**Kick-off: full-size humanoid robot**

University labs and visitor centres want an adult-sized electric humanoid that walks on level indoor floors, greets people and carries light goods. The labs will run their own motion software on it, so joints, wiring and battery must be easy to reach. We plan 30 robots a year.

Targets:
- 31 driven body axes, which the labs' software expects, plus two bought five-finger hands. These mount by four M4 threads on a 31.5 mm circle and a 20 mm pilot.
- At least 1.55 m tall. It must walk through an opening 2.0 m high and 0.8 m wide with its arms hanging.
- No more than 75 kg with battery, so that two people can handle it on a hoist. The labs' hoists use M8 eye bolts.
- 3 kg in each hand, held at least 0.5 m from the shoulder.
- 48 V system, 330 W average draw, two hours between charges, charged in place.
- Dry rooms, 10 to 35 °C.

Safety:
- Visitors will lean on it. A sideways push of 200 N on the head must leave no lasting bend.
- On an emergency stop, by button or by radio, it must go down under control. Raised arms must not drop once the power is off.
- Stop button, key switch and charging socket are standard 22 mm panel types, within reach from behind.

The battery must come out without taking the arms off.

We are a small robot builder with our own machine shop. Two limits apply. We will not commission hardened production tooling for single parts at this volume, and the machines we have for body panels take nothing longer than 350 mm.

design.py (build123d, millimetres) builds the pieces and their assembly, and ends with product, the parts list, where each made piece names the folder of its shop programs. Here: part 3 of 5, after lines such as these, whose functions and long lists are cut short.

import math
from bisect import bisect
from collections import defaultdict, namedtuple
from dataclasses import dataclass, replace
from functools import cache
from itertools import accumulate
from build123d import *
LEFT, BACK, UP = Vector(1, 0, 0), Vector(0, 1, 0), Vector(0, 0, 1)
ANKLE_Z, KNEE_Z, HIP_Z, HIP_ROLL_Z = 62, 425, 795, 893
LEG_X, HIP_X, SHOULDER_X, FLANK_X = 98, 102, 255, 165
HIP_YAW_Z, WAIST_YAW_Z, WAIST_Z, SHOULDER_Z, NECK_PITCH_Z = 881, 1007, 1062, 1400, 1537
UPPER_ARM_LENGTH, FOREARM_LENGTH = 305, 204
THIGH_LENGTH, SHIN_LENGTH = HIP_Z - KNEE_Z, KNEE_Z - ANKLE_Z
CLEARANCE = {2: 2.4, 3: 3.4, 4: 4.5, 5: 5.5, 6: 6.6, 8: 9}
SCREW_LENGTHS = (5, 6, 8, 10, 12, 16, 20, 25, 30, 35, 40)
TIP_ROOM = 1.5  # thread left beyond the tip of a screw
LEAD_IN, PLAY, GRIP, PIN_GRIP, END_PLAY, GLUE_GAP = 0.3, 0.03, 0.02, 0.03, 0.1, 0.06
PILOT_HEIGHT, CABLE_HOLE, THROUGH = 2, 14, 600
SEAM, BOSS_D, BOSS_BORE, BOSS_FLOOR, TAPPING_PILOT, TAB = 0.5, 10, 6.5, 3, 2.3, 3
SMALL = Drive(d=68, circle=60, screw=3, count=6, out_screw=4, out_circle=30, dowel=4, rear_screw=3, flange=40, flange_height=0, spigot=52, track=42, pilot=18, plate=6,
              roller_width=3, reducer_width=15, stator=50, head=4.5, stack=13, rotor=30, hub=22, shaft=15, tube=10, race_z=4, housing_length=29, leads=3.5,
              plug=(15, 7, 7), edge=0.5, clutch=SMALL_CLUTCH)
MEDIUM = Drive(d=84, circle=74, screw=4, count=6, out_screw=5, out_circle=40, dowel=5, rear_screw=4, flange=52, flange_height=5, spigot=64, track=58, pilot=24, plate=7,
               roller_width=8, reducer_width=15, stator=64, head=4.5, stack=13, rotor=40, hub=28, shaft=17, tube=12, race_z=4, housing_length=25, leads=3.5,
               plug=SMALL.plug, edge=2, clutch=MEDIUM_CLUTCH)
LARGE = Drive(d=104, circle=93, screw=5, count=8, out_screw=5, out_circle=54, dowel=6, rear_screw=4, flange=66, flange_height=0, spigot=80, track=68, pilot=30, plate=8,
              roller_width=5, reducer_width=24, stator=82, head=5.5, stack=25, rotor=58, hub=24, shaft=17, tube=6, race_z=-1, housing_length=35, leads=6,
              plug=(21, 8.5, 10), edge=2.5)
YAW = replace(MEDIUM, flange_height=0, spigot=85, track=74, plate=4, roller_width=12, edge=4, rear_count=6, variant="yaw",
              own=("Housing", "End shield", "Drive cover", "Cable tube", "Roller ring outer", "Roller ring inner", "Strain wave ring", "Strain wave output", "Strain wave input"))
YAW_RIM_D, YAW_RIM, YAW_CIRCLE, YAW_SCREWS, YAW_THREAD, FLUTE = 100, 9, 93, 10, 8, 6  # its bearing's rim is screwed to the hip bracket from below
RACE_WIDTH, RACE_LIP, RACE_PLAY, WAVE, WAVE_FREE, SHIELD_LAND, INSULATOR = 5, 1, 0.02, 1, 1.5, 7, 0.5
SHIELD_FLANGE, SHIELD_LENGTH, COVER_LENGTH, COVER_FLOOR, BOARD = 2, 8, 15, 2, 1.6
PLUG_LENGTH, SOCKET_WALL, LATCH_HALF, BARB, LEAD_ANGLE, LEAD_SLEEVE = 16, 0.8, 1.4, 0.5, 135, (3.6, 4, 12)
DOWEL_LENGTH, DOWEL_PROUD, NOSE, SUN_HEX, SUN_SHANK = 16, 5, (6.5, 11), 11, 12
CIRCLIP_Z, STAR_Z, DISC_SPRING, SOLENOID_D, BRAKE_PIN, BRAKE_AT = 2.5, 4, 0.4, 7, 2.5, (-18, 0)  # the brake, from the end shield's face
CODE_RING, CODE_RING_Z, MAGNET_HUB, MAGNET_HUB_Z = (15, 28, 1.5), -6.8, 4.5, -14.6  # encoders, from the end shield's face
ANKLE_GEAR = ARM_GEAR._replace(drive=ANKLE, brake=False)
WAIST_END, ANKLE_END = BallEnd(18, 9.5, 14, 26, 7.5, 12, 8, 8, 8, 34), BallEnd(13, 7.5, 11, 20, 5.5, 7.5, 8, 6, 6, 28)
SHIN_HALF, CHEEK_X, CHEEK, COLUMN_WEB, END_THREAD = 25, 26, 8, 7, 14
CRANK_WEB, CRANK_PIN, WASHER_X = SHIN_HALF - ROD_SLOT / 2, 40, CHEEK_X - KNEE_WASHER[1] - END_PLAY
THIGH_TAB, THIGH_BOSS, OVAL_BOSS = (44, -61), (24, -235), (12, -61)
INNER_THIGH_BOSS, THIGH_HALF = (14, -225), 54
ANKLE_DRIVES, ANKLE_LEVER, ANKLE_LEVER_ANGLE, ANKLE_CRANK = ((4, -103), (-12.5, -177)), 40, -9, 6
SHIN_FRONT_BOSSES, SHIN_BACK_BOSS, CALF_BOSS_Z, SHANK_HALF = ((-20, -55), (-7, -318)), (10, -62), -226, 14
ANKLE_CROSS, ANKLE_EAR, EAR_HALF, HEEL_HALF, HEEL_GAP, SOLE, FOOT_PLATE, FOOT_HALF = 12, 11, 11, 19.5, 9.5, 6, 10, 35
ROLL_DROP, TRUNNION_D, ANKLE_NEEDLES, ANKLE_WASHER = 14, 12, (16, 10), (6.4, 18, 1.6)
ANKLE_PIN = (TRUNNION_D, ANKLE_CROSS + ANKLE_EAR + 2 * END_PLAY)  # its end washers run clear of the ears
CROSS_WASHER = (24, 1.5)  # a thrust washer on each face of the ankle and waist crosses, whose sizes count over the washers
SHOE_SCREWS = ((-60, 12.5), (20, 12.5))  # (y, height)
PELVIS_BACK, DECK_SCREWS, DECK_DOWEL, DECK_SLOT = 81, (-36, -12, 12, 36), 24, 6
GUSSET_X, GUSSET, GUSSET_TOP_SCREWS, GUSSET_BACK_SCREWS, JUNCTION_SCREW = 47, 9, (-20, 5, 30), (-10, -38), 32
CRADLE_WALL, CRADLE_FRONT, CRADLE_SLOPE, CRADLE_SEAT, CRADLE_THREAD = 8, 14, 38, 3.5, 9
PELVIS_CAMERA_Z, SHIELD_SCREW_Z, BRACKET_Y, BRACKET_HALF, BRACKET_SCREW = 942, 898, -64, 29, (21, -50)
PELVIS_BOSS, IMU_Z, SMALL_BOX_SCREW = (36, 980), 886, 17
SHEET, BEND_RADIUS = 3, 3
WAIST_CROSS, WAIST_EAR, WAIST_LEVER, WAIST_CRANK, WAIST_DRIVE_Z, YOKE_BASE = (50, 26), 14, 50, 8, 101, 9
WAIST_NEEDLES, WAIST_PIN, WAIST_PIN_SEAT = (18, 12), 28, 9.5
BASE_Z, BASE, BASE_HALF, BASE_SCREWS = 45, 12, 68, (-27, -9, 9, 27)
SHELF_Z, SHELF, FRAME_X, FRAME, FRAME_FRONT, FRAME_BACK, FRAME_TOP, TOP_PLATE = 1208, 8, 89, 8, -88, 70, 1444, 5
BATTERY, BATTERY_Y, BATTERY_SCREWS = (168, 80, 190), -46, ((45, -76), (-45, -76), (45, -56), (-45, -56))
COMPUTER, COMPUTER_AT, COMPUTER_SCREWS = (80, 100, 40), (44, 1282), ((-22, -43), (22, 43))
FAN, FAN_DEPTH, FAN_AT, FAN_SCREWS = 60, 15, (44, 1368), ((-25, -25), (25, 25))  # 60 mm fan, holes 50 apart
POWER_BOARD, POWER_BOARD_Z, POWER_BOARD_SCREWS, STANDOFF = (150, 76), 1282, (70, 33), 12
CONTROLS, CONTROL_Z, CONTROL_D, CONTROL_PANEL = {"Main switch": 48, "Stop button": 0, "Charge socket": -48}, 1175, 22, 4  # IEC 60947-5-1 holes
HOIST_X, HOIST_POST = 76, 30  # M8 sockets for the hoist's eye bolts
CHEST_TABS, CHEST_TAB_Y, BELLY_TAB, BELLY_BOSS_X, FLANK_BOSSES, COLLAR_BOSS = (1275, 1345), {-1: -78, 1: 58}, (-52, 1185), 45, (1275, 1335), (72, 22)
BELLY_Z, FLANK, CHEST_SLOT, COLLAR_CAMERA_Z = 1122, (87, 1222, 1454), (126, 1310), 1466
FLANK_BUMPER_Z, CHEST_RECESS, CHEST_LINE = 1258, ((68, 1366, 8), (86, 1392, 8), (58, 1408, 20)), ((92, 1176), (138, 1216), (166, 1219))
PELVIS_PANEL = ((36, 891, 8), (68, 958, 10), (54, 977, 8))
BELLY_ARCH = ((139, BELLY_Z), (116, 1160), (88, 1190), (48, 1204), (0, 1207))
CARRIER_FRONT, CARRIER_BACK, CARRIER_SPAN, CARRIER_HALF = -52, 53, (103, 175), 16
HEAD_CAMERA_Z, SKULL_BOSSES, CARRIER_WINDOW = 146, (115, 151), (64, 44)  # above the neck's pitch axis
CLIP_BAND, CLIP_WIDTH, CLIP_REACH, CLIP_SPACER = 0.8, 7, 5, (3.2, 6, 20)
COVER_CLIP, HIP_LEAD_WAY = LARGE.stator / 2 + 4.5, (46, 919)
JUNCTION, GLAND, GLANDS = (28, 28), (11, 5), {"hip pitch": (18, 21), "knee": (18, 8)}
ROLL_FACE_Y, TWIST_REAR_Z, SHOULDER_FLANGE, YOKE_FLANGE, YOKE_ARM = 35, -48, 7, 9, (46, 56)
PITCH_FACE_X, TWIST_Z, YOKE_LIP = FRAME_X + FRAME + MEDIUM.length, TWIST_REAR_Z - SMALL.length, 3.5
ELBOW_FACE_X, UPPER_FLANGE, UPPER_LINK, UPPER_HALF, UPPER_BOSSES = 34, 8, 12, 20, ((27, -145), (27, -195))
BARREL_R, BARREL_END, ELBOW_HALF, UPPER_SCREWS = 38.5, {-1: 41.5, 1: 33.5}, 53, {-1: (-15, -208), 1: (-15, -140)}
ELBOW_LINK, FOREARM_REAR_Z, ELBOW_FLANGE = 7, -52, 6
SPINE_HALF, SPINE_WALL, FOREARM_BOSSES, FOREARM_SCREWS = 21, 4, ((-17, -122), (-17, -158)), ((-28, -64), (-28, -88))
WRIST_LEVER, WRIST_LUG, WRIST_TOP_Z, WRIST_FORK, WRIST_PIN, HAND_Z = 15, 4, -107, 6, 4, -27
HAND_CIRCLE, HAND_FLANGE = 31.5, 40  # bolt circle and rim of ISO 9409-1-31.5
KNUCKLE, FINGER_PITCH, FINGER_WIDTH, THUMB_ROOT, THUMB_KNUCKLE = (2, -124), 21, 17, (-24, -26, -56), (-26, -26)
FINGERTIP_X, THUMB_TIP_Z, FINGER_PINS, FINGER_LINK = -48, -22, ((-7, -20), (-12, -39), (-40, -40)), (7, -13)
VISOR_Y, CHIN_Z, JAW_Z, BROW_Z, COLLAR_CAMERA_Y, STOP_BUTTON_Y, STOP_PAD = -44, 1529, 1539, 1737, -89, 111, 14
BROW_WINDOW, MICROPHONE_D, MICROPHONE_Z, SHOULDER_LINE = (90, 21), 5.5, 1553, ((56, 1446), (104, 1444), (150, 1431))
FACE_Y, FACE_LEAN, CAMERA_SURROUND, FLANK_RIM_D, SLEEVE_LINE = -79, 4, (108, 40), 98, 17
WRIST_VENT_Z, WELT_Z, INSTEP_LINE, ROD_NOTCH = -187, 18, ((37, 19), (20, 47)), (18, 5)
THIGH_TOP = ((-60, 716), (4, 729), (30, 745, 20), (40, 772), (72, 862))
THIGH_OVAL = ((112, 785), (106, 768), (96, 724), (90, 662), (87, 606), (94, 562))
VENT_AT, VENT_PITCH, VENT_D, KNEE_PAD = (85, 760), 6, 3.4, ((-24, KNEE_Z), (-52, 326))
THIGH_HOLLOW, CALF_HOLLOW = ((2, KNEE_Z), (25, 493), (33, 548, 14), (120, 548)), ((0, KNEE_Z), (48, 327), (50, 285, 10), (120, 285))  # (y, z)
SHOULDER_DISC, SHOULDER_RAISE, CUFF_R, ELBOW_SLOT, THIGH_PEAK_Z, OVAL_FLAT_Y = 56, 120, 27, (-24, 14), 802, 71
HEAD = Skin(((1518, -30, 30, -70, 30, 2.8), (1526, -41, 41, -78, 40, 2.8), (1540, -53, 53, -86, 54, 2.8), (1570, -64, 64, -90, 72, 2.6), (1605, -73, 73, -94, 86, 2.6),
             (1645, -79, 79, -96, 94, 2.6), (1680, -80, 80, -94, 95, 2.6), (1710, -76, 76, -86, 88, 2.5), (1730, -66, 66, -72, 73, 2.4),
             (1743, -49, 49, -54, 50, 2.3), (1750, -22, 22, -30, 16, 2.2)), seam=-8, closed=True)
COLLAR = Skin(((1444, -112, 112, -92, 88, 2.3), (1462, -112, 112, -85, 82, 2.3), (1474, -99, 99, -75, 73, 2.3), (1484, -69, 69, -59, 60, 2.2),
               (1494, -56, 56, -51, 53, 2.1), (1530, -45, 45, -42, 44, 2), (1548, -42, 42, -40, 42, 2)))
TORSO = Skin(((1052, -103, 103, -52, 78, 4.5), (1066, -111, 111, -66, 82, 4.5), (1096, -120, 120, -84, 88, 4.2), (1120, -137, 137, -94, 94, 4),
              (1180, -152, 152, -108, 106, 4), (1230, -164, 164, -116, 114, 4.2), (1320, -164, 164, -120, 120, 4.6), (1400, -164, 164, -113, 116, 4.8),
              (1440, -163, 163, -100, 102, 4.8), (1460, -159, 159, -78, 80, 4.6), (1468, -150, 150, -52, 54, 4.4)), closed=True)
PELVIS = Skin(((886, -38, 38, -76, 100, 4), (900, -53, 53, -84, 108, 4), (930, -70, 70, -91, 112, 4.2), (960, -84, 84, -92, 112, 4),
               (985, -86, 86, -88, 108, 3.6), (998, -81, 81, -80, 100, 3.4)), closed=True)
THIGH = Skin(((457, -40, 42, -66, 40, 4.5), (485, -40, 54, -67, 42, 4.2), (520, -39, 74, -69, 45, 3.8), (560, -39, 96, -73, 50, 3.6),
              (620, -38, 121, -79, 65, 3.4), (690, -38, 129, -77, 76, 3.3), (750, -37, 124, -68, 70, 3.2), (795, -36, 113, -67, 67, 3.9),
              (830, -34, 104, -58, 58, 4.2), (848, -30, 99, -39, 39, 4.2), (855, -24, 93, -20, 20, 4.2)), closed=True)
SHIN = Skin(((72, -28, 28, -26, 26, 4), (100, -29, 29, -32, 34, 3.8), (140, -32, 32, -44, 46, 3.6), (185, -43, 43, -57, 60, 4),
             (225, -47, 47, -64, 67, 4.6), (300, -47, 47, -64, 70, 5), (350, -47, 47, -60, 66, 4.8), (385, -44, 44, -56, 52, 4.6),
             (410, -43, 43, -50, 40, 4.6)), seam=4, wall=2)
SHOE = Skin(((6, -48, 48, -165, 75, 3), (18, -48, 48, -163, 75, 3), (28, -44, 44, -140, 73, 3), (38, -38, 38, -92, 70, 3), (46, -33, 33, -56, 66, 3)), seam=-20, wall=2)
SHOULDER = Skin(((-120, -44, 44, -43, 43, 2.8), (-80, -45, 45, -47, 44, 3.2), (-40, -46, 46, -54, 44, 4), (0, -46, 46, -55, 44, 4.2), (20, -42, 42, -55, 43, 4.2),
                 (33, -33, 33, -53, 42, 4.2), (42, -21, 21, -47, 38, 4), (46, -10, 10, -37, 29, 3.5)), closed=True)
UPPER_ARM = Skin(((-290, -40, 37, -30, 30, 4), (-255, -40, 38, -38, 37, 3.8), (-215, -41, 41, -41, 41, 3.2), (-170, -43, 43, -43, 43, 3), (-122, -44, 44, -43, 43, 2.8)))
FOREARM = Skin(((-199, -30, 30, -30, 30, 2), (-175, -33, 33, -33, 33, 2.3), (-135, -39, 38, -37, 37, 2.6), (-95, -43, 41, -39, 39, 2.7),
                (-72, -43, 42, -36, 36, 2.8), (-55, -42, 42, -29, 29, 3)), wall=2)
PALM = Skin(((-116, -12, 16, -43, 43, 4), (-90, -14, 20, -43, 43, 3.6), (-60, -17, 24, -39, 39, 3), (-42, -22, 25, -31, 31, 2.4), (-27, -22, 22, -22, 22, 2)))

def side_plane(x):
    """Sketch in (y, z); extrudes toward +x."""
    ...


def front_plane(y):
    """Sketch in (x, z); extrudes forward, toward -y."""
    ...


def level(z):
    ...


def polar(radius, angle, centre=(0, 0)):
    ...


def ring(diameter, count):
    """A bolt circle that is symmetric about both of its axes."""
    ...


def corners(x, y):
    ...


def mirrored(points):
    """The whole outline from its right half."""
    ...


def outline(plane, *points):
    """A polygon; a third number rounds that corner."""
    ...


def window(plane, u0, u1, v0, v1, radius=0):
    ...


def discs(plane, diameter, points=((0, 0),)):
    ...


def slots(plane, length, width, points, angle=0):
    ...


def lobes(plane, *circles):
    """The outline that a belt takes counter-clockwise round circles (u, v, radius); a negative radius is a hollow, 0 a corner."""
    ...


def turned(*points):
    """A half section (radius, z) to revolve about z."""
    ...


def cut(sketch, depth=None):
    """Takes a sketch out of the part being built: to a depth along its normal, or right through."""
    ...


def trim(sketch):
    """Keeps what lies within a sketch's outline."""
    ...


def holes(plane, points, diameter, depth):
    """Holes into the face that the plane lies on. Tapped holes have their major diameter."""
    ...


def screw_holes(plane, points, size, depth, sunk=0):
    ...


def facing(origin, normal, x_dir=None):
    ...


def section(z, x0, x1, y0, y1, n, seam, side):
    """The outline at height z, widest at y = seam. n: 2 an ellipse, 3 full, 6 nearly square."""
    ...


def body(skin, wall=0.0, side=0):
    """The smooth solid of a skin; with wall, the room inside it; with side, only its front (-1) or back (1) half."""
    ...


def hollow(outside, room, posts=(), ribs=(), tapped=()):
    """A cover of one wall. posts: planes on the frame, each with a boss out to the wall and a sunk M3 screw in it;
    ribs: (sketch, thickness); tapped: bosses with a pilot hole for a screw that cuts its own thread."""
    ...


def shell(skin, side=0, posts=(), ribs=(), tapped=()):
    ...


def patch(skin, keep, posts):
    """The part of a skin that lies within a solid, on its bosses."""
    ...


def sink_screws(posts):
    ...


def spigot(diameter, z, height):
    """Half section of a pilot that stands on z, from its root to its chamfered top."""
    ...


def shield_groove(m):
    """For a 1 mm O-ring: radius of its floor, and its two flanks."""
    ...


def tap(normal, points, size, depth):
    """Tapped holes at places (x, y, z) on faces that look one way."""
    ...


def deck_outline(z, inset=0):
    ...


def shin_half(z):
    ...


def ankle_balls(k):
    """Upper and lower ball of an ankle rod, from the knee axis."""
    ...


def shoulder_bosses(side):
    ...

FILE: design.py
# ---------------------------------------------------------------- bought hand, from the wrist's centre
def palm_pad_outline():
    return outline(front_plane(0), (-40, -42), (-6, -42, 3), (-2, -80, 20), (0, -120), (-40, -120))


@cache
def make_palm():
    with BuildPart() as part:
        add(body(PALM))
        cut(palm_pad_outline())
        revolve(turned((0, HAND_Z), *spigot(20, HAND_Z, PILOT_HEIGHT), (0, HAND_Z + PILOT_HEIGHT)))
        holes(level(HAND_Z), ring(HAND_CIRCLE, 4), 4, 9)
        cut(slots(side_plane(19), 14, 7, [(-10, -46)], 90), 10)  # the service port in the back of the hand
        for k in range(-2, 3):
            extrude(lobes(front_plane(k * FINGER_PITCH - math.copysign(0.5, k) * (abs(k) == 2)), (*KNUCKLE, 6), (9, -114, 0), (1, -114, 0)), 1.3, both=True)
        extrude(discs(front_plane(0), 4, [KNUCKLE]), 2 * FINGER_PITCH, both=True)
    return part.part


@cache
def make_palm_pad():
    x, y, z = THUMB_ROOT
    with BuildPart() as part:
        add(body(PALM))
        trim(palm_pad_outline())
        cut(discs(level(z + 10), 25, [(x, y)]), -34)
        extrude(lobes(level(z + 10), (x, y, 8), (-13, -12, 5)), 3.5)
        extrude(discs(level(z + 10), 5, [(x, y)]), -16)
    return part.part


def make_digit(width, *circles):
    with BuildPart() as part:
        extrude(lobes(front_plane(0), *circles), width / 2, both=True)
        fillet([e for f in part.faces().filter_by(Axis.Y) for e in f.edges()], 4.5)
    return part.part


@cache
def finger_body():
    """Curled; from its knuckle."""
    return make_digit(FINGER_WIDTH, (0, 0, 7.5), (-23, -25, -6), (-64, -35, 7.5), (-48, -40, 8.5), (-12, -39, 9.5))


def make_finger():
    with BuildPart() as part:
        add(finger_body())
        cut(window(front_plane(0), -90, FINGERTIP_X, -70, 0))
        for s in (1, -1):  # the pins of its linkage
            holes(facing((0, s * FINGER_WIDTH / 2, 0), (0, s, 0)), [(x, -s * z) for x, z in FINGER_PINS], 3.5, 0.8)
        extrude(discs(front_plane(0), 13, [FINGER_LINK]), 2.5, both=True, mode=Mode.SUBTRACT)
        cut(discs(front_plane(0), 4 + PLAY))
    return part.part


def make_fingertip():
    with BuildPart() as part:
        add(finger_body())
        trim(window(front_plane(0), -90, FINGERTIP_X, -70, 0))
    return part.part


def make_thumb_root():
    """Turns about z."""
    with BuildPart() as part:
        add(make_digit(20, (0, 1, 8.8), (-12, 1, 8.8), (*THUMB_KNUCKLE, 10), (-1, -14, 8)))
        holes(level(10), [(0, 0)], 5 + PLAY, 16.2)
        extrude(discs(front_plane(0), 27, [THUMB_KNUCKLE]), 7.2, both=True, mode=Mode.SUBTRACT)
        extrude(discs(front_plane(0), 4, [THUMB_KNUCKLE]), 8, both=True)
    return part.part


@cache
def thumb_body():
    return make_digit(14, (0, 0, 9), (-1, -26, 9.5), (9, -50, 8), (18, -22, -8))


def make_thumb():
    with BuildPart() as part:
        add(thumb_body())
        cut(window(front_plane(0), -30, 30, -70, THUMB_TIP_Z))
        cut(discs(front_plane(0), 4 + PLAY))
    return part.part


def make_thumb_tip():
    with BuildPart() as part:
        add(thumb_body())
        trim(window(front_plane(0), -30, 30, -70, THUMB_TIP_Z))
    return part.part


# ---------------------------------------------------------------- bought electrics; each stands on z = 0
def make_battery():
    x, y, z = BATTERY
    with BuildPart() as part:
        extrude(window(Plane.XY, -x / 2, x / 2, -y / 2, y / 2, 8), z)
        extrude(window(level(z), -50, -22, 16, 36, 3), 12)
        cut(slots(level(z), 80, 22, [(0, -16)]), -14)
        tap((0, 0, -1), [(u, v - BATTERY_Y, 0) for u, v in BATTERY_SCREWS], 5, 10)
    return part.part


def make_computer():
    x, y, z = COMPUTER
    with BuildPart() as part:
        extrude(window(Plane.XY, -x / 2, x / 2, -y / 2, y / 2, 4), z)
        with BuildSketch(level(z)):
            with GridLocations(8, 0, 9, 1):
                Rectangle(5, y)
        extrude(amount=-12, mode=Mode.SUBTRACT)
        tap((0, 0, -1), [(-u, v, 0) for u, v in COMPUTER_SCREWS], 4, 9)
    return part.part


def make_fan():
    with BuildPart() as part:
        with BuildSketch():
            RectangleRounded(FAN, FAN, 4)
            Circle(FAN / 2 - 2, mode=Mode.SUBTRACT)
            Circle(12)
            with PolarLocations(19, 7):
                Rectangle(22, 4, rotation=20)
            with Locations(*corners(*FAN_SCREWS[1])):
                Circle(CLEARANCE[4] / 2, mode=Mode.SUBTRACT)
        extrude(amount=FAN_DEPTH)
    return part.part


def make_flanged_box(screw_x, width, height, size):
    """Contactor, stop relay, inertial unit and junction blocks"""
    with BuildPart() as part:
        extrude(window(Plane.XY, -screw_x - 5, screw_x + 5, -width / 2, width / 2, 3), SHEET)
        extrude(window(Plane.XY, 5 - screw_x, screw_x - 5, -width / 2, width / 2, 3), height)
        screw_holes(level(SHEET), mirrored([(screw_x, 0)]), size, SHEET)
    return part.part


def make_leg_junction():
    """Its glands grip the four leads that swing with the hips"""
    with BuildPart() as part:
        add(make_flanged_box(JUNCTION_SCREW, *JUNCTION, 3))
        extrude(discs(front_plane(-JUNCTION[0] / 2), GLAND[0], mirrored(list(GLANDS.values()))), GLAND[1])
    return part.part


def make_camera(width, height, depth, radius, lenses, screw_x=0):
    with BuildPart() as part:
        extrude(window(Plane.XY, -width / 2, width / 2, -height / 2, height / 2, radius), depth)
        holes(level(depth), [(x, 0) for x in lenses], 9, 1)
        if screw_x:
            tap((0, 0, -1), [(s * screw_x, 0, 0) for s in (1, -1)], 3, 6)
    return part.part


def make_control(*head):
    """Stop button, key switch or socket for a 22 mm panel hole with its notch; head: its half section above the bezel"""
    r = CONTROL_D / 2
    with BuildPart() as part:
        revolve(turned((0, -40), (r - 1, -40), (r - 1, -14), (r, -14), (r, 0), (15, 0), (15, 4), *head))
        extrude(window(Plane.XY, -1.5, 1.5, 0, r + 1.7), -3)
    return part.part


def make_stop_button():
    return make_control((8, 4), (8, 9), (18, 9), (18, 17, 5), (0, 17))


def make_main_switch():
    with BuildPart() as part:
        add(make_control((10, 4), (10, 9), (0, 9)))
        cut(window(level(9), -1, 1, -4.5, 4.5), -12)
    return part.part


def make_charge_socket():
    with BuildPart() as part:
        add(make_control((9, 4), (9, -4), (0, -4)))
        holes(level(-4), ring(9, 3), 2.5, 9)
    return part.part


def make_power_board():
    with BuildPart() as part:
        extrude(window(Plane.XY, -POWER_BOARD[0] / 2, POWER_BOARD[0] / 2, -POWER_BOARD[1] / 2, POWER_BOARD[1] / 2), BOARD)
        cut(discs(Plane.XY, 3.2, corners(*POWER_BOARD_SCREWS)))
    return part.part


# ---------------------------------------------------------------- covers, all cut from the skins
def skull_bosses():
    return [facing((0, CARRIER_BACK, NECK_PITCH_Z + z), (0, 1, 0)) for z in SKULL_BOSSES]


def make_skull():
    rim, brow = VISOR_Y + END_PLAY, BROW_Z + END_PLAY
    with BuildPart() as part:
        add(shell(HEAD, 0, skull_bosses()))
        cut(outline(side_plane(0), (rim, brow), (-120, brow), (-120, 1500), (120, 1500), (120, 1600), (16, JAW_Z, 20), (rim, JAW_Z)))
        cut(discs(level(1500), 96, [(0, 2)]), 60)
    return part.part


def face_form(wall=0.0):
    """The front of the head, with its flat face from brow to chin; with wall, the room inside it."""
    with BuildPart() as form:
        add(body(HEAD, wall, -1))
        split(bisect_by=facing((0, FACE_Y, CHIN_Z), (0, *polar(1, FACE_LEAN))).offset(wall))
    return form.part


def make_visor():
    with BuildPart() as part:
        add(hollow(face_form(), face_form(HEAD.wall)))
        trim(window(side_plane(0), -120, VISOR_Y, CHIN_Z, BROW_Z))
        cut(slots(front_plane(0), *BROW_WINDOW, [(0, NECK_PITCH_Z + HEAD_CAMERA_Z)]))
        cut(discs(front_plane(0), MICROPHONE_D, [(0, MICROPHONE_Z)]))
    return part.part


def collar_bosses(side):
    return [facing((s * COLLAR_BOSS[0], side * COLLAR_BOSS[1], FRAME_TOP + TOP_PLATE), (0, 0, 1)) for s in (1, -1)]


def make_collar(side):
    with BuildPart() as part:
        add(shell(COLLAR, side, collar_bosses(side)))
        cut(discs(level(FRAME_TOP), 22, mirrored([(HOIST_X, 0)])), 60)  # for the hoist's eye bolts
        if side < 0:
            extrude(slots(front_plane(COLLAR_CAMERA_Y), 50, 22, [(0, COLLAR_CAMERA_Z)]), -20)
            cut(window(front_plane(COLLAR_CAMERA_Y - 9), -20.1, 20.1, COLLAR_CAMERA_Z - 7.1, COLLAR_CAMERA_Z + 7.1, 6.6), -40)
    return part.part


def belly_outline(gap=0):
    arch = [(x, z + gap) for x, z in mirrored(BELLY_ARCH)]
    with BuildSketch(front_plane(0)) as sketch:
        with BuildLine():
            Spline(*arch)
            Polyline(arch[-1], (-200, BELLY_Z + gap), (-200, 1000), (200, 1000), (200, BELLY_Z + gap), arch[0])
        make_face()
    return sketch.sketch


def flank_outline(s, gap=0):
    half, low, high = FLANK
    return window(side_plane(s * (FRAME_X + 2 * FRAME + 20)), gap - half, half - gap, low + gap, high - gap, 52)


def belly_bosses():
    return [facing((s * BELLY_BOSS_X, WAIST_CROSS[1] + WAIST_EAR - END_PLAY, WAIST_Z + BASE_Z + BASE / 2), (0, 1, 0)) for s in (1, -1)]


def chest_tabs(side):
    return [facing((s * (FRAME_X + FRAME), CHEST_TAB_Y[side], z), (s, 0, 0)) for s in (1, -1) for z in CHEST_TABS]


def belly_tabs():
    return [facing((s * (BASE_HALF + MEDIUM.plate), *BELLY_TAB), (s, 0, 0)) for s in (1, -1)]


def tab(plane, side, half=12):
    """A rib that lies on the frame's side, from its screw out to the front or back wall"""
    x, y, z = plane.origin
    with BuildSketch(side_plane(x)) as sketch:
        with Locations((y + side * 93, z)):
            RectangleRounded(200, 2 * half, 5)
        with Locations((y, z)):
            Circle(CLEARANCE[3] / 2, mode=Mode.SUBTRACT)
    return sketch.sketch, TAB * plane.z_dir.X

@cache
def torso_half(side):
    ribs = [tab(p, side) for p in chest_tabs(side)] + [tab(p, side, 7) for p in belly_tabs() if side < 0]
    return shell(TORSO, side, belly_bosses() if side > 0 else (), ribs)


def cut_flanks_and_collar():
    for s in (1, -1):
        cut(flank_outline(s), s * 90)
    z, x0, x1, y0, y1, n = COLLAR.rows[0]
    extrude(Face(section(z - 1, x0 - SEAM, x1 + SEAM, y0 - SEAM, y1 + SEAM, n, 3, 0)), 50, dir=UP, mode=Mode.SUBTRACT)


def make_chest():
    with BuildPart() as part:
        add(torso_half(-1))
        cut(belly_outline(SEAM))
        cut_flanks_and_collar()
        cut(slots(front_plane(0), 68, 11, mirrored([CHEST_SLOT]), 90))
        with BuildPart(mode=Mode.SUBTRACT):  # the shallow recess under the collar, and panel lines from belly and collar to each flank
            extrude(outline(front_plane(-90), *mirrored(CHEST_RECESS)), 50)
            for s in (1, -1):
                for line in (CHEST_LINE, SHOULDER_LINE):
                    extrude(outline(front_plane(-60), *[(s * x, z) for x, z in line], *[(s * x, z + 1.5) for x, z in reversed(line)]), 80)
            add(body(TORSO, 1.0, -1), mode=Mode.SUBTRACT)
    return part.part


def make_belly():
    with BuildPart() as part:
        add(torso_half(-1))
        trim(belly_outline())
    return part.part


def make_back():
    with BuildPart() as part:
        add(torso_half(1))
        cut(window(front_plane(0), -200, 200, 1000, BELLY_Z + SEAM))
        cut_flanks_and_collar()
        cut(slots(front_plane(0), 56, 5, [(s * FAN_AT[0], FAN_AT[1] + 10 * k) for s in (1, -1) for k in range(-2, 3)]))
        span = 2 * max(CONTROLS.values())
        extrude(slots(front_plane(STOP_BUTTON_Y), span + 42, 42, [(0, CONTROL_Z)]), STOP_PAD)
        cut(slots(front_plane(STOP_BUTTON_Y - CONTROL_PANEL), span + 36, 36, [(0, CONTROL_Z)]), STOP_PAD)
        for x in CONTROLS.values():
            cut(discs(front_plane(0), CONTROL_D + 0.4, [(x, CONTROL_Z)]))
            cut(window(front_plane(0), x - 1.65, x + 1.65, CONTROL_Z - 13, CONTROL_Z))
    return part.part


def make_lumbar_cover():
    with BuildPart() as part:
        add(torso_half(1))
        trim(window(front_plane(0), -200, 200, 1000, BELLY_Z))
    return part.part


def flank_bosses(s=1):
    return [facing((s * (FRAME_X + FRAME), 0, z), (s, 0, 0)) for z in FLANK_BOSSES]


@cache
def make_flank():
    cover = patch(TORSO, extrude(flank_outline(1, SEAM), 90), flank_bosses())
    with BuildPart() as part:
        add(cover)
        extrude(discs(side_plane(FLANK_X - 4), FLANK_RIM_D, [(0, SHOULDER_Z)]), 4.5)  # the rim round the shoulder
        cut(discs(side_plane(0), MEDIUM.d + 1, [(0, SHOULDER_Z)]))
        cut(discs(side_plane(0), BOSS_BORE + 1, [(y, z) for y in CHEST_TAB_Y.values() for z in CHEST_TABS]))  # for the screws of chest and back
        extrude(slots(side_plane(FLANK_X - 2.5), 36, 18, [(0, FLANK_BUMPER_Z)]), 7, taper=35)  # keeps the arm off the paint
    return part.part


def pelvis_bosses(side):
    if side < 0:
        return [facing((0, BRACKET_Y, SHIELD_SCREW_Z), (0, -1, 0))]
    return [facing((s * PELVIS_BOSS[0], PELVIS_BACK, PELVIS_BOSS[1]), (0, 1, 0)) for s in (1, -1)]


def make_pelvis_cover(side):
    with BuildPart() as part:
        add(shell(PELVIS, side, pelvis_bosses(side)))
        cut(window(side_plane(0), -47, PELVIS_BACK + 1, 850, 972, 4))
        cut(deck_outline(990, 1), 20)
        if side < 0:
            with BuildPart():  # the raised panel, in which the camera lies sunk
                add(body(PELVIS, -2.5, -1))
                extrude(outline(front_plane(-55), *mirrored(PELVIS_PANEL)), 60, mode=Mode.INTERSECT)
                cut(slots(front_plane(0), *CAMERA_SURROUND, [(0, PELVIS_CAMERA_Z)]))
                add(body(PELVIS, 1.0, -1), mode=Mode.SUBTRACT)
            sink_screws(pelvis_bosses(side))
            cut(slots(front_plane(0), 91, 26, [(0, PELVIS_CAMERA_Z)]))
        else:
            cut(discs(front_plane(0), LARGE.d + 12, mirrored([(HIP_X, HIP_ROLL_Z)])))
            cut(slots(front_plane(0), 60, 20, mirrored([HIP_LEAD_WAY])))  # for the leads of hip roll and yaw
    return part.part


def thigh_fixings(side, s=1):
    """Its bosses on cheek and frame, and its tab on the frame."""
    return [facing((face * (CHEEK_X + CHEEK), side * y, HIP_Z + z), (face, 0, 0)) for face, (y, z) in ((-s, INNER_THIGH_BOSS), (s, THIGH_BOSS), (s, THIGH_TAB))]


def oval_bosses(s=1):
    return [facing((s * (CHEEK_X + CHEEK), side * OVAL_BOSS[0], HIP_Z + OVAL_BOSS[1]), (s, 0, 0)) for side in (1, -1)]


def oval_outline(gap=0):
    edge = [(x + gap, min(max(z, THIGH_OVAL[-1][1] + gap), THIGH_OVAL[0][1] - gap)) for x, z in THIGH_OVAL]
    with BuildSketch(front_plane(0)) as sketch:
        with BuildLine():
            Spline(*edge)
            Polyline(edge[-1], (160, edge[-1][1]), (160, edge[0][1]), edge[0])
        make_face()
    return sketch.sketch


@cache
def thigh_half(side):
    *bosses, screw = thigh_fixings(side)
    with BuildPart() as part:
        add(shell(THIGH, side, bosses, [tab(screw, side, 10)]))
        cut(outline(front_plane(0), *THIGH_TOP, (THIGH_TOP[0][0], THIGH_TOP[-1][1])))
        cut(oval_outline())
        if side < 0:
            cut(discs(front_plane(0), VENT_D, [polar(n * VENT_PITCH, 30, (VENT_AT[0] - 0.5 * k, VENT_AT[1] - VENT_PITCH * k)) for k in range(10) for n in (-1, 0, 1)]))
            cut(slots(front_plane(-30), ROD_NOTCH[0], 2 * ROD_NOTCH[1], [(0, THIGH.rows[0][0] - 1)]), 50)
        else:
            cut(outline(side_plane(0), *THIGH_HOLLOW, (120, KNEE_Z)))  # room for the calf
    return part.part


def make_thigh_shell(side):
    with BuildPart() as part:
        add(thigh_half(side))
        split(bisect_by=level(THIGH_PEAK_Z), keep=Keep.BOTTOM)
    return part.part


def make_thigh_peak():
    """It serves one thigh's front and the other's back."""
    with BuildPart() as part:  # the shell is taller than the printer, so its top is bonded on and filled
        add(thigh_half(-1))
        split(bisect_by=level(THIGH_PEAK_Z), keep=Keep.TOP)
    return part.part


@cache
def make_thigh_oval():
    cover = patch(THIGH, extrude(oval_outline(SEAM), THROUGH, both=True), oval_bosses())
    with BuildPart() as part:
        add(cover)
        split(bisect_by=front_plane(OVAL_FLAT_Y))  # it stands on this flat in the printer
    return part.part


def shin_bosses(side):
    spots = SHIN_FRONT_BOSSES if side < 0 else [SHIN_BACK_BOSS]
    bosses = [facing((s * math.ceil(shin_half(z)), y, KNEE_Z + z), (s, 0, 0)) for s in (1, -1) for y, z in spots]
    return bosses + [facing((0, SHANK_HALF, KNEE_Z + CALF_BOSS_Z), (0, 1, 0))] * (side > 0)


def knee_pad_outline(gap=0):
    (top_y, top_z), (foot_y, foot_z) = KNEE_PAD
    return outline(side_plane(0), (-80, top_z), (top_y - gap, top_z), (foot_y - gap, foot_z, 4), (-80, foot_z))


@cache
def shin_half_shell(side):
    return shell(SHIN, side, shin_bosses(side))


def make_shin_shell():
    with BuildPart() as part:
        add(shin_half_shell(-1))
        cut(knee_pad_outline())
        cut(window(front_plane(-10), -13, 13, ANKLE_Z, ANKLE_Z + 22, 6), 40)
    return part.part


def make_knee_pad():
    with BuildPart() as part:
        add(shin_half_shell(-1))
        trim(knee_pad_outline(GLUE_GAP))
    return part.part


def make_calf_shell():
    with BuildPart() as part:  # open above for the thigh and below for the rods
        add(shin_half_shell(1))
        cut(outline(side_plane(0), *CALF_HOLLOW, (120, KNEE_Z)))
        cut(outline(front_plane(0), *mirrored([(60, 60), (60, 208), (24, 208, 10), (9, KNEE_Z + CALF_BOSS_Z - 9, 6)])))
    return part.part


def shoe_bosses():
    return [facing((s * FOOT_HALF, y, z), (s, 0, 0)) for s in (1, -1) for y, z in SHOE_SCREWS]


def make_shoe():
    with BuildPart() as part:
        add(shell(SHOE, 0, shoe_bosses()))
        z, x0, x1, y0, y1, n = SHOE.rows[-1]
        extrude(Face(section(z, x0 + 1.5, x1 - 1.5, y0 + 1, 0, n, SHOE.seam, 0)), 8, dir=-UP, mode=Mode.SUBTRACT)
        cut(outline(side_plane(0), (8, 50), (26, 36, 15), (90, 36), (90, 50)))  # for the rods
        with BuildPart(mode=Mode.SUBTRACT):  # the lines of welt and instep
            extrude(discs(level(WELT_Z), THROUGH), 1.5)
            for s in (1, -1):
                extrude(outline(front_plane(SHOE.seam - 10), *[(s * x, z) for x, z in INSTEP_LINE], *[(s * (x + 1.5), z) for x, z in reversed(INSTEP_LINE)]), 150)
            add(body(SHOE, 0.7), mode=Mode.SUBTRACT)
    return part.part


@cache
def make_shoulder_sleeve():
    """Origin on the yoke's flange; its end follows the shoulder through its swing."""
    centre = SHOULDER_X - PITCH_FACE_X - YOKE_FLANGE
    with BuildPart() as part:
        extrude(discs(side_plane(0), 80), 40)
        cut(discs(side_plane(0), 73))
        revolve(window(Plane.XY, SLEEVE_LINE, SLEEVE_LINE + 1.5, 39, 41), Axis.X, mode=Mode.SUBTRACT)  # the line of its end ring
        cut(lobes(front_plane(0), (centre, 0, 48.5), (*polar(150, 260, (centre, 0)), 48.5), (*polar(150, SHOULDER_RAISE - 90, (centre, 0)), 48.5)))
    return part.part


def make_shoulder_shell(side):
    with BuildPart() as part:
        add(shell(SHOULDER, side, shoulder_bosses(side)))
        if side < 0:
            with BuildPart():  # the disc on the roll axis
                extrude(discs(front_plane(-49), SHOULDER_DISC, [(0, 4)]), 7.5)
                add(body(SHOULDER, 1.2, -1), mode=Mode.SUBTRACT)
        else:
            cut(discs(front_plane(0), SMALL.flange + 5))
    return part.part


def upper_arm_bosses(side, s=1):
    """Screws into the other half and, from behind, into the link."""
    x, z = UPPER_SCREWS[side]
    return [facing((s * x, side * SEAM / 2, z), (0, side, 0)), *(facing((s * x, UPPER_HALF, z), (0, 1, 0)) for x, z in UPPER_BOSSES if side > 0)]


def upper_arm_form(side, wall):
    """The skin with the elbow's barrel, and the scoop that lets the forearm fold."""
    elbow, seam = -UPPER_ARM_LENGTH, side * (-1 if wall else SEAM / 2)
    with BuildPart() as form:
        add(body(UPPER_ARM, wall, side))
        if side < 0:
            cut(outline(side_plane(0), (-60, elbow), (wall - 17, elbow), (wall - 17, elbow + 58 + wall / 2, 10), (-60, elbow + 120 + 2 * wall)))
        extrude(discs(side_plane(wall - BARREL_END[-1]), 2 * (BARREL_R - wall), [(0, elbow)]), sum(BARREL_END.values()) - 2 * wall)
        cut(window(side_plane(0), seam, -side * 60, elbow - 60, 0))
        cut(discs(side_plane(BARREL_END[1] - wall), 2 * (BARREL_R + 1 + wall), [(0, elbow)]), 20)
    return form.part


@cache
def make_upper_arm_shell(side):
    posts, (x, z) = upper_arm_bosses(side), UPPER_SCREWS[-side]
    with BuildPart() as part:
        add(hollow(upper_arm_form(side, 0), upper_arm_form(side, UPPER_ARM.wall), posts, tapped=[facing((x, side * SEAM / 2, z), (0, side, 0))]))
        cut(discs(side_plane(0), 2 * BARREL_R - 4.4, [(0, -UPPER_ARM_LENGTH)]))
        cut(window(side_plane(BARREL_END[1] + 0.5), -17.5, 17.5, -UPPER_ARM_LENGTH, 43 - UPPER_ARM_LENGTH), -5)  # for the link
    return part.part


def make_right_upper_arm_front():
    with BuildPart() as part:
        mirror(make_upper_arm_shell(-1), Plane.YZ)
        cut(slots(front_plane(-20), 13, 6, [(ELBOW_SLOT[0], ELBOW_SLOT[1] - UPPER_ARM_LENGTH)], 90), 30)
    return part.part


@cache
def make_elbow_cap(side):
    """The outer (1) or inner (-1) one; origin on the elbow axis."""
    foot, outer, screw = FOREARM_REAR_Z - 2, ELBOW_FACE_X + ELBOW_LINK, FOREARM_REAR_Z + ELBOW_FLANGE / 2
    with BuildPart() as part:
        extrude(lobes(side_plane(23.5), (0, 0, BARREL_R - 0.5), (-18, -38.5, -3), (-26, foot, 0), (29, foot, 0)), ELBOW_HALF - 23.5)
        revolve(outline(Plane.XY, (0, 0), (ELBOW_HALF, 0), (ELBOW_HALF, 33, 12), (ELBOW_HALF - 9, 64), (0, 64)), Axis.X, mode=Mode.INTERSECT)
        cut(discs(side_plane(BARREL_END[side] + 1), 2 * BARREL_R + 2), -30)
        cut(discs(side_plane(BARREL_END[side] + 1), 9, [polar(BARREL_R + 1, angle) for angle in (-25, -114)]), -30)  # no feather edges
        cut(discs(side_plane(ELBOW_HALF - 3), 2 * BARREL_R - 7), -30)
        cut(window(side_plane(outer), -13.3, 22, foot - 1, 0), -30)
        cut(window(side_plane(28), -40, 22, foot - 1, 0), -10)
        sink_screws([facing((outer, 0, screw), (1, 0, 0))])
    return part.part


def forearm_bosses(side, s=1):
    return [*(facing((s * x, side * SPINE_HALF, z), (0, side, 0)) for x, z in FOREARM_BOSSES),
            *(facing((s * x, side * SEAM / 2, z), (0, side, 0)) for x, z in FOREARM_SCREWS)]


@cache
def make_forearm_shell(side):
    bosses = forearm_bosses(side)
    with BuildPart() as part:
        add(shell(FOREARM, side, bosses) if side < 0 else shell(FOREARM, side, bosses[:2], tapped=bosses[2:]))
        if side < 0:
            cut(slots(front_plane(0), 7, 2.6, [(5.5 * k, WRIST_VENT_Z) for k in range(-2, 3)], 90))
    return part.part


def make_wrist_cuff():
    """A ball that turns in the forearm's mouth; origin at the wrist's centre."""
    bore = HAND_FLANGE / 2 + GLUE_GAP
    with BuildPart() as part:
        Sphere(CUFF_R)
        extrude(discs(Plane.XY, HAND_FLANGE + 5), HAND_Z)
        revolve(turned((0, -30), (bore, -30), (bore, -16), (CUFF_R - 3, -8), (30, -8), (30, 30), (0, 30)), mode=Mode.SUBTRACT)
    return part.part


# ---------------------------------------------------------------- putting it together
PLACES, BODIES = defaultdict(list), defaultdict(list, pelvis=[])
JOINS, JOINTS, LOOPS, COUPLES, DRIVES, GROUPS, TOOLS, CABLES = [], [], [], [], [], [], [], []
Unit = namedtuple("Unit", "bench gear place output fixed turning motor teeth socket")
UNITS, CLIPS = {}, {}


def numbers(vector):
    return [round(v, 4) + 0.0 for v in vector]


def spot(place, *point):
    return numbers((place * Pos(*point or (0, 0, 0))).position)


def way(place, *direction):
    return numbers((place * Pos(*direction or UP)).position - place.position)


def at(origin, normal=(0, 0, 1), x_dir=None):
    return facing(origin, normal, x_dir).location


def turned_round(s):
    """A piece that is symmetric front to back serves the right side turned about z."""
    return Rot(0, 0, 90 - 90 * s)


UPSIDE_DOWN = Rot(180, 0, 0)


class Bench:
    """Copies in the order in which they go together."""

    def __init__(self, name):
        self.name, self.steps = name, []

    def copy(self, piece, place, link):
        PLACES[piece].append(place)
        BODIES[link].append(name := f"{piece}-{len(PLACES[piece])}")
        return name

    def step(self, names, *moves):
        """moves: from the seat outward."""
        self.steps.append({"put": list(names)} | ({"path": [numbers(m) for m in moves]} if moves else {}))

    def put(self, piece, place, link, *moves, **joins):
        self.step([name := self.copy(piece, place, link)], *moves)
        JOINS.extend([name, other, how] for how, other in joins.items())
        return name

    def take(self, bench, *moves):
        GROUPS.append({"group": bench.name, "steps": bench.steps})
        self.step(["@" + bench.name], *moves)

    def screws(self, size, reach, place, points, link, *moves):
        """The longest cap screws that end within reach of their heads."""
        length = max(n for n in SCREW_LENGTHS if n <= reach)
        self.step([self.copy(f"Screw M{size}x{length}", place * Pos(*p), link) for p in points], *(moves or [way(place, 0, 0, length + 30)]))

    def cover(self, piece, place, link, move, bosses, tapping=()):
        name = self.put(piece, place, link, way(place, *move))
        for screw, planes in (("Screw M3x10", bosses), ("Tapping screw", tapping)):
            for plane in planes:
                head = place * plane.offset(BOSS_FLOOR).location
                self.put(screw, head, link, way(head, 0, 0, 90))
        return name

    def clip(self, name, d, place, link, spacer=0):
        if spacer:
            self.put("Clip spacer", place, link, way(place, 0, 0, 30))
        self.put(f"Cable clip {d}", place * Pos(0, 0, spacer), link, way(place, 0, 0, 30))
        self.screws(3, spacer + (10 if spacer else 8), place * Pos(0, 0, spacer + 2 * CLIP_BAND), [(0, 0)], link)
        CLIPS[name] = link, place * Pos(d / 2 + CLIP_REACH, 0, spacer + d / 2 + CLIP_BAND)

    def bearing(self, size, place, outer, inner, move):
        rings = [self.copy(f"Bearing {size} outer", place, outer), self.copy(f"Bearing {size} inner", place, inner)]
        self.step(rings, move)
        return rings


def build_drive(name, gear, place, fixed, turning, clock=0):
    """One joint drive, built aside. clock turns its output against its housing."""
    m, spin, bench, output = gear.drive, name + " rotor", Bench(name + " drive"), place * Rot(0, 0, clock)
    front, rear = way(place, 0, 0, 100), way(place, 0, 0, -100)
    nose, tail = place * Pos(0, 0, m.housing_z), place * Pos(0, 0, m.shield_z)
    housing = bench.put(m.piece("Housing"), nose, fixed)
    bench.put(f"Wave washer {m.race}", nose * Pos(0, 0, m.race_z + (WAVE - WAVE_FREE) / 2), fixed, rear)
    front_rings = bench.bearing(m.bearing, nose * Pos(0, 0, m.race_z - RACE_WIDTH), fixed, spin, rear)
    stator = bench.put(m.piece("Stator"), nose * Pos(0, 0, -m.stator_depth), fixed, rear, glue=housing)
    shaft = bench.put(m.piece("Rotor shaft"), nose, spin, rear, press=front_rings[1])
    rotor = bench.put(m.piece("Rotor"), nose * Pos(0, 0, m.rotor_z + 1 - m.stack), spin, rear, glue=shaft)
    if clutch := m.clutch:
        foot = STAR_Z + clutch.star - (clutch.free + (clutch.springs - 1) * DISC_SPRING - clutch.fitted) / 2
        for k in reversed(range(clutch.springs)):
            spring = bench.put(f"Disc spring {clutch.seat}", tail * Pos(0, 0, foot + k * DISC_SPRING), spin, rear)
        star = bench.put(m.piece("Brake star"), tail * Pos(0, 0, STAR_Z), name + " star", rear)
        hinge(name + " slip", spin, name + " star", tail * Pos(0, 0, STAR_Z), holds_by=[spring, star])
        bench.put(f"Friction washer {clutch.seat}", tail * Pos(0, 0, CIRCLIP_Z + clutch.clip), spin, rear)
        bench.put(f"Circlip {clutch.seat}", tail * Pos(0, 0, CIRCLIP_Z), spin, rear, snap=shaft)
    end = Bench(name + " shield")
    shield = end.put(m.piece("End shield"), tail, fixed)
    rear_rings = end.bearing(m.bearing, tail * Pos(0, 0, 1 - RACE_WIDTH), fixed, spin, front)
    if clutch:
        solenoid = end.put("Brake solenoid", tail * Pos(*BRAKE_AT, -SHIELD_LENGTH), fixed, front, press=shield)
    if m is SMALL:  # a rigid sleeve leads the motor's wires past the star
        end.put("Lead sleeve", tail * Pos(*m.leads_at, m.motor_end - END_PLAY - LEAD_SLEEVE[2]), fixed, front, glue=shield)
    end.put(m.piece("O-ring"), tail * Pos(0, 0, sum(shield_groove(m)[1:]) / 2), fixed, rear)
    bench.take(end, rear)
    JOINS.extend([[rear_rings[0], shield, "glue"], [rear_rings[1], shaft, "press"]])  # the rear bearing locates the shaft, the front one floats
    kind = gear.kind.capitalize()  # the reducer's input goes on while an anvil still reaches the shaft's tail
    driver = bench.put(m.piece(kind + " input"), nose * Pos(0, 0, int(m is LARGE)), spin, front)
    JOINS.append([driver, shaft, "glue" if m is LARGE else "press"])
    bench.put("Motor encoder ring 15", tail * Pos(0, 0, CODE_RING_Z), spin, rear, glue=shaft)
    bench.put(m.piece("Insulator"), tail * Pos(0, 0, -SHIELD_LENGTH), fixed, rear)
    board = bench.put(m.piece("Driver board"), tail * Pos(0, 0, -SHIELD_LENGTH) * UPSIDE_DOWN, fixed, rear)
    if clutch:
        JOINS.append([solenoid, board, "solder"])
    socket = bench.put("Leg drive socket" if m is LARGE else "Drive socket", tail * Pos(m.port, 0, m.port_z), fixed, rear, solder=board)
    bench.screws(2, 6, tail * Pos(0, 0, -SHIELD_LENGTH - BOARD) * UPSIDE_DOWN, m.board_screws, fixed)
    gears, gearbox = Pos(0, 0, m.reducer_z), Bench(name + " reducer")
    teeth = [driver, bench.copy(m.piece(kind + " output"), output * gears, turning)]
    flange = inner = bench.copy(m.piece("Roller ring inner"), output * Pos(0, 0, -m.flange_height), turning)
    rings = [bench.copy(m.piece(kind + " ring"), place * gears, fixed), bench.copy(m.piece("Roller ring outer"), place * Pos(0, 0, m.roller_z), fixed)]
    gearbox.step([inner, teeth[1], *rings])
    for point in m.dowels:
        gearbox.put(f"Dowel {m.dowel}x{m.dowel_length}", output * Pos(*point, DOWEL_PROUD - m.dowel_length), turning, front, press=inner)
    bench.take(gearbox, front)
    if m.flange_height:
        flange = bench.put(m.piece("Output flange"), output, turning, front)
    bench.put(m.piece("Cable tube"), output * Pos(0, 0, -m.length - PILOT_HEIGHT), turning, front, glue=flange)
    bench.put(f"Output encoder ring {m.tube}", tail * Pos(0, 0, MAGNET_HUB_Z), turning, rear)
    bench.put("Set screw", tail * at((-m.tube / 2 - 3, 0, MAGNET_HUB_Z + 1.4), (-1, 0, 0)), turning, way(place, -40, 0, 0))
    bench.put(m.piece("Drive cover"), tail * Pos(0, 0, -SHIELD_FLANGE), fixed, rear)
    UNITS[name] = Unit(bench, gear, place, output, fixed, turning, [stator, rotor], teeth, socket)
    return UNITS[name]


def plug_in(bench, unit):
    m = unit.gear.drive
    piece = "Leg drive plug" if m is LARGE else "Angled drive plug" if m is SMALL else "Drive plug"
    bench.put(piece, unit.place * Pos(m.port, 0, m.shield_z + m.port_z), unit.fixed, way(unit.place, 30, 0, 0), snap=unit.socket)


def mount(bench, unit, rear_plate=0):
    """Screws a drive to the link that carries it: by its front, or by its cover on a plate of that thickness."""
    m = unit.gear.drive
    floor, sunk = (0, -rear_plate) if rear_plate else (m.plate - m.screw, m.rear_screw)
    front = (m.screw, floor + m.roller_width + m.reducer_width + 10, unit.place * Pos(0, 0, m.roller_z + floor), ring(m.circle, m.count), unit.fixed)
    rear = (m.rear_screw, SHIELD_FLANGE + COVER_LENGTH - sunk + 10, unit.place * Pos(0, 0, sunk - m.length) * UPSIDE_DOWN, m.rear_screws, unit.fixed)
    plug_in(unit.bench, unit)
    unit.bench.screws(*(front if rear_plate else rear))
    bench.take(unit.bench, way(unit.place, 0, 0, 110 if rear_plate else -110))
    bench.screws(*(rear if rear_plate else front))


def mount_hip_yaw(bench, unit):
    """Six long screws close the drive. It goes up through the hip bracket until its bearing's rim lies on it."""
    head = YAW.rear_sunk - YAW.length
    unit.bench.screws(YAW.rear_screw, YAW.housing_z - head + YAW_THREAD - TIP_ROOM, unit.place * Pos(0, 0, head) * UPSIDE_DOWN, YAW.rear_screws, unit.fixed)
    bench.take(unit.bench, way(unit.place, 0, 0, 130))
    bench.screws(YAW.screw, YAW_RIM + CRADLE_THREAD - TIP_ROOM, unit.place * Pos(0, 0, YAW.roller_z), ring(YAW_CIRCLE, YAW_SCREWS), unit.fixed)
    plug_in(bench, unit)


def screw_output(bench, unit, floor, keep=lambda p: True, *moves):
    m = unit.gear.drive
    bench.screws(m.out_screw, floor + m.flange_height + m.out_thread - TIP_ROOM, unit.output * Pos(0, 0, floor), filter(keep, ring(m.out_circle, m.count)), unit.turning, *moves)


def hinge(name, on, moves, place, axis=UP, travel=None, kind="hinge", **more):
    JOINTS.append({"name": name, "type": kind, "on": on, "moves": moves, "at": spot(place), "axis": way(place, *axis)} | ({"range": list(travel)} if travel else {}) | more)


def gear_up(name, unit, joint, sense=1):
    hinge(name + " rotor", unit.fixed, name + " rotor", unit.place)
    COUPLES.append({"follows": name + " rotor", "drive": joint, "ratio": sense * unit.gear.ratio, "between": unit.teeth, "unit": True})


def rate(joint, unit, share=1, **more):
    gear = unit.gear
    DRIVES.append({"joint": joint, "by": unit.motor, "rated": gear.rated * share, "peak": gear.peak * share, "speed": gear.speed, "brake": gear.brake} | more)


def direct_axis(name, on, moves, travel, sense=1):
    """A joint on a drive's own axis; sense: along its output, or against it."""
    unit = UNITS[name]
    hinge(name, on, moves, unit.place, UP * sense, travel)
    gear_up(name, unit, name, sense if unit.fixed == on else -sense)
    rate(name, unit)


def crank_axis(name):
    unit = UNITS[name]
    hinge(unit.turning, unit.fixed, unit.turning, unit.place)
    gear_up(name, unit, unit.turning)


def eye_places(frame, top, bottom, stud):
    """Both eyes of a rod, each with its shank toward the other."""
    along = (Vector(bottom) - Vector(top)).normalized()
    normal = Vector(stud) - along * along.dot(Vector(stud))
    return frame * Plane(top, along, normal).location, frame * Plane(bottom, -along, normal).location


def build_rod(name, piece, frame, balls, end, crank, link):
    bench, stud, size = Bench(name), (math.copysign(1, balls[0][0]), 0, 0), f"M{end.rod}"
    eyes = eye_places(frame, *balls, stud)
    bench.put(piece, eyes[0] * at((math.dist(*balls) / 2, 0, 0), (1, 0, 0)), name)
    for eye, ball, owner in zip(eyes, balls, (crank, link)):
        bench.put("Lock nut " + size, eye * at((end.reach, 0, 0), (1, 0, 0)), name, way(eye, -40, 0, 0))
        bench.step([bench.copy("Rod end " + size, eye, name), bench.copy("Ball stud " + size, frame * at(ball, stud), owner)], way(eye, -40, 0, 0))
    hinge(name, crank, name, eyes[0], LEFT, kind="ball")
    LOOPS.append({"between": [name, link], "at": spot(eyes[1]), "axis": way(eyes[1]), "type": "ball"})
    return bench


def cross_faces(frame, normal, half):
    return [frame * at(normal * s * half, tuple(normal * s)) for s in (1, -1)]


def fit_needles(bench, size, frame, normal, inner, link, owner):
    for place in cross_faces(frame, normal, inner + 0.5):
        bench.put("Needle bearing " + size, place, link, way(place, 0, 0, 40), press=owner)


def fit_cross_shims(bench, frame, normal, half, link, *moves):
    """They take the thrust, which the needle bearings cannot; their steel backs lie on the cross."""
    for place in cross_faces(frame, normal, half - CROSS_WASHER[1]):
        bench.put("Cross shim", place, link, *moves)


def fit_ankle_pin(bench, frame, normal, link, cross):
    bench.put("Ankle pin", frame * at((0, 0, 0), tuple(normal)), link, normal * 70, press=cross)
    for place in cross_faces(frame, normal, ANKLE_PIN[1]):
        bench.put("Ankle washer", place, link, way(place, 0, 0, 40))
        bench.put("Locking screw M6x12", place * Pos(0, 0, ANKLE_WASHER[2]), link, way(place, 0, 0, 50))


def fit_waist_pins(bench, frame, normal, half, cross):
    for place in cross_faces(frame, normal, half - CROSS_WASHER[1] - WAIST_PIN_SEAT):
        bench.put("Waist pin", place, "waist cross", way(place, 0, 0, 50), press=cross)
        bench.put("Locking screw M5x35", place * Pos(0, 0, WAIST_PIN), "waist cross", way(place, 0, 0, 60))


def build_shin(hand, knee):
    """Shin, ankle and foot; the same on both sides."""
    thigh, shin, cross, foot = (f"{hand} {link}" for link in ("thigh", "shin", "ankle cross", "foot"))
    ankle, floor, bench = knee * Pos(0, 0, -SHIN_LENGTH), knee * Pos(0, 0, -KNEE_Z), Bench(shin)
    frame, roll = bench.put("Shin frame", knee, shin), ankle * Pos(0, 0, -ROLL_DROP)
    for s in (1, -1):
        bench.put("Needle bearing HK2016", knee * at((s * (WASHER_X - 0.4), 0, 0), (-s, 0, 0)), shin, LEFT * 40 * s, press=frame)
    fit_needles(bench, "HK1210", ankle, LEFT, ANKLE_CROSS, shin, frame)
    hinge(f"{hand} ankle pitch", shin, cross, ankle, LEFT, (-30, 45))
    hinge(f"{hand} ankle roll", cross, foot, roll, BACK, (-20, 20))
    names = (f"{hand} upper ankle", f"{hand} lower ankle")
    for name, s, (y, z), port in zip(names, (1, -1), ANKLE_DRIVES, (180, 120)):
        place = knee * at((s * SHIN_HALF, y, z), (s, 0, 0)) * Rot(0, 0, s * port)
        unit = build_drive(name, ANKLE_GEAR, place, shin, name + " crank", s * (ANKLE_LEVER_ANGLE - port))
        mount(bench, unit)
        bench.put("Ankle crank", unit.output, unit.turning, LEFT * 40 * s)
        screw_output(bench, unit, ANKLE_CRANK - 3)
        crank_axis(name)
    rate(f"{hand} ankle pitch", UNITS[names[0]], 2, **{"with": f"{hand} ankle roll"})
    rate(f"{hand} ankle roll", UNITS[names[1]], 2 * (HEEL_HALF + ANKLE_END.stud) / ANKLE_LEVER, **{"with": f"{hand} ankle pitch"})
    shoe = Bench(foot)
    plate = shoe.put("Foot plate", ankle, foot)
    shoe.put("Sole", floor, foot, UP * -30, glue=plate)
    fit_needles(shoe, "HK1210", roll, BACK, ANKLE_CROSS, foot, plate)
    block = shoe.put("Ankle cross", ankle, cross, UP * 40)
    fit_cross_shims(shoe, roll, BACK, ANKLE_CROSS, cross, UP * 40)
    fit_ankle_pin(shoe, roll, -BACK, cross, block)
    shoe.cover("Shoe", floor, foot, (0, 0, 90), shoe_bosses())
    bench.take(shoe, UP * -80)
    fit_cross_shims(bench, ankle, LEFT, ANKLE_CROSS, cross, UP * 12, BACK * -60)
    fit_ankle_pin(bench, ankle, LEFT, cross, block)
    for k, (name, piece) in enumerate(zip(names, ("Long ankle rod", "Short ankle rod"))):
        bench.take(build_rod(name + " rod", piece, knee, ankle_balls(k), ANKLE_END, name + " crank", foot), LEFT * (7 - 14 * k), UP * 14, LEFT * (80 - 160 * k))
    return bench, frame
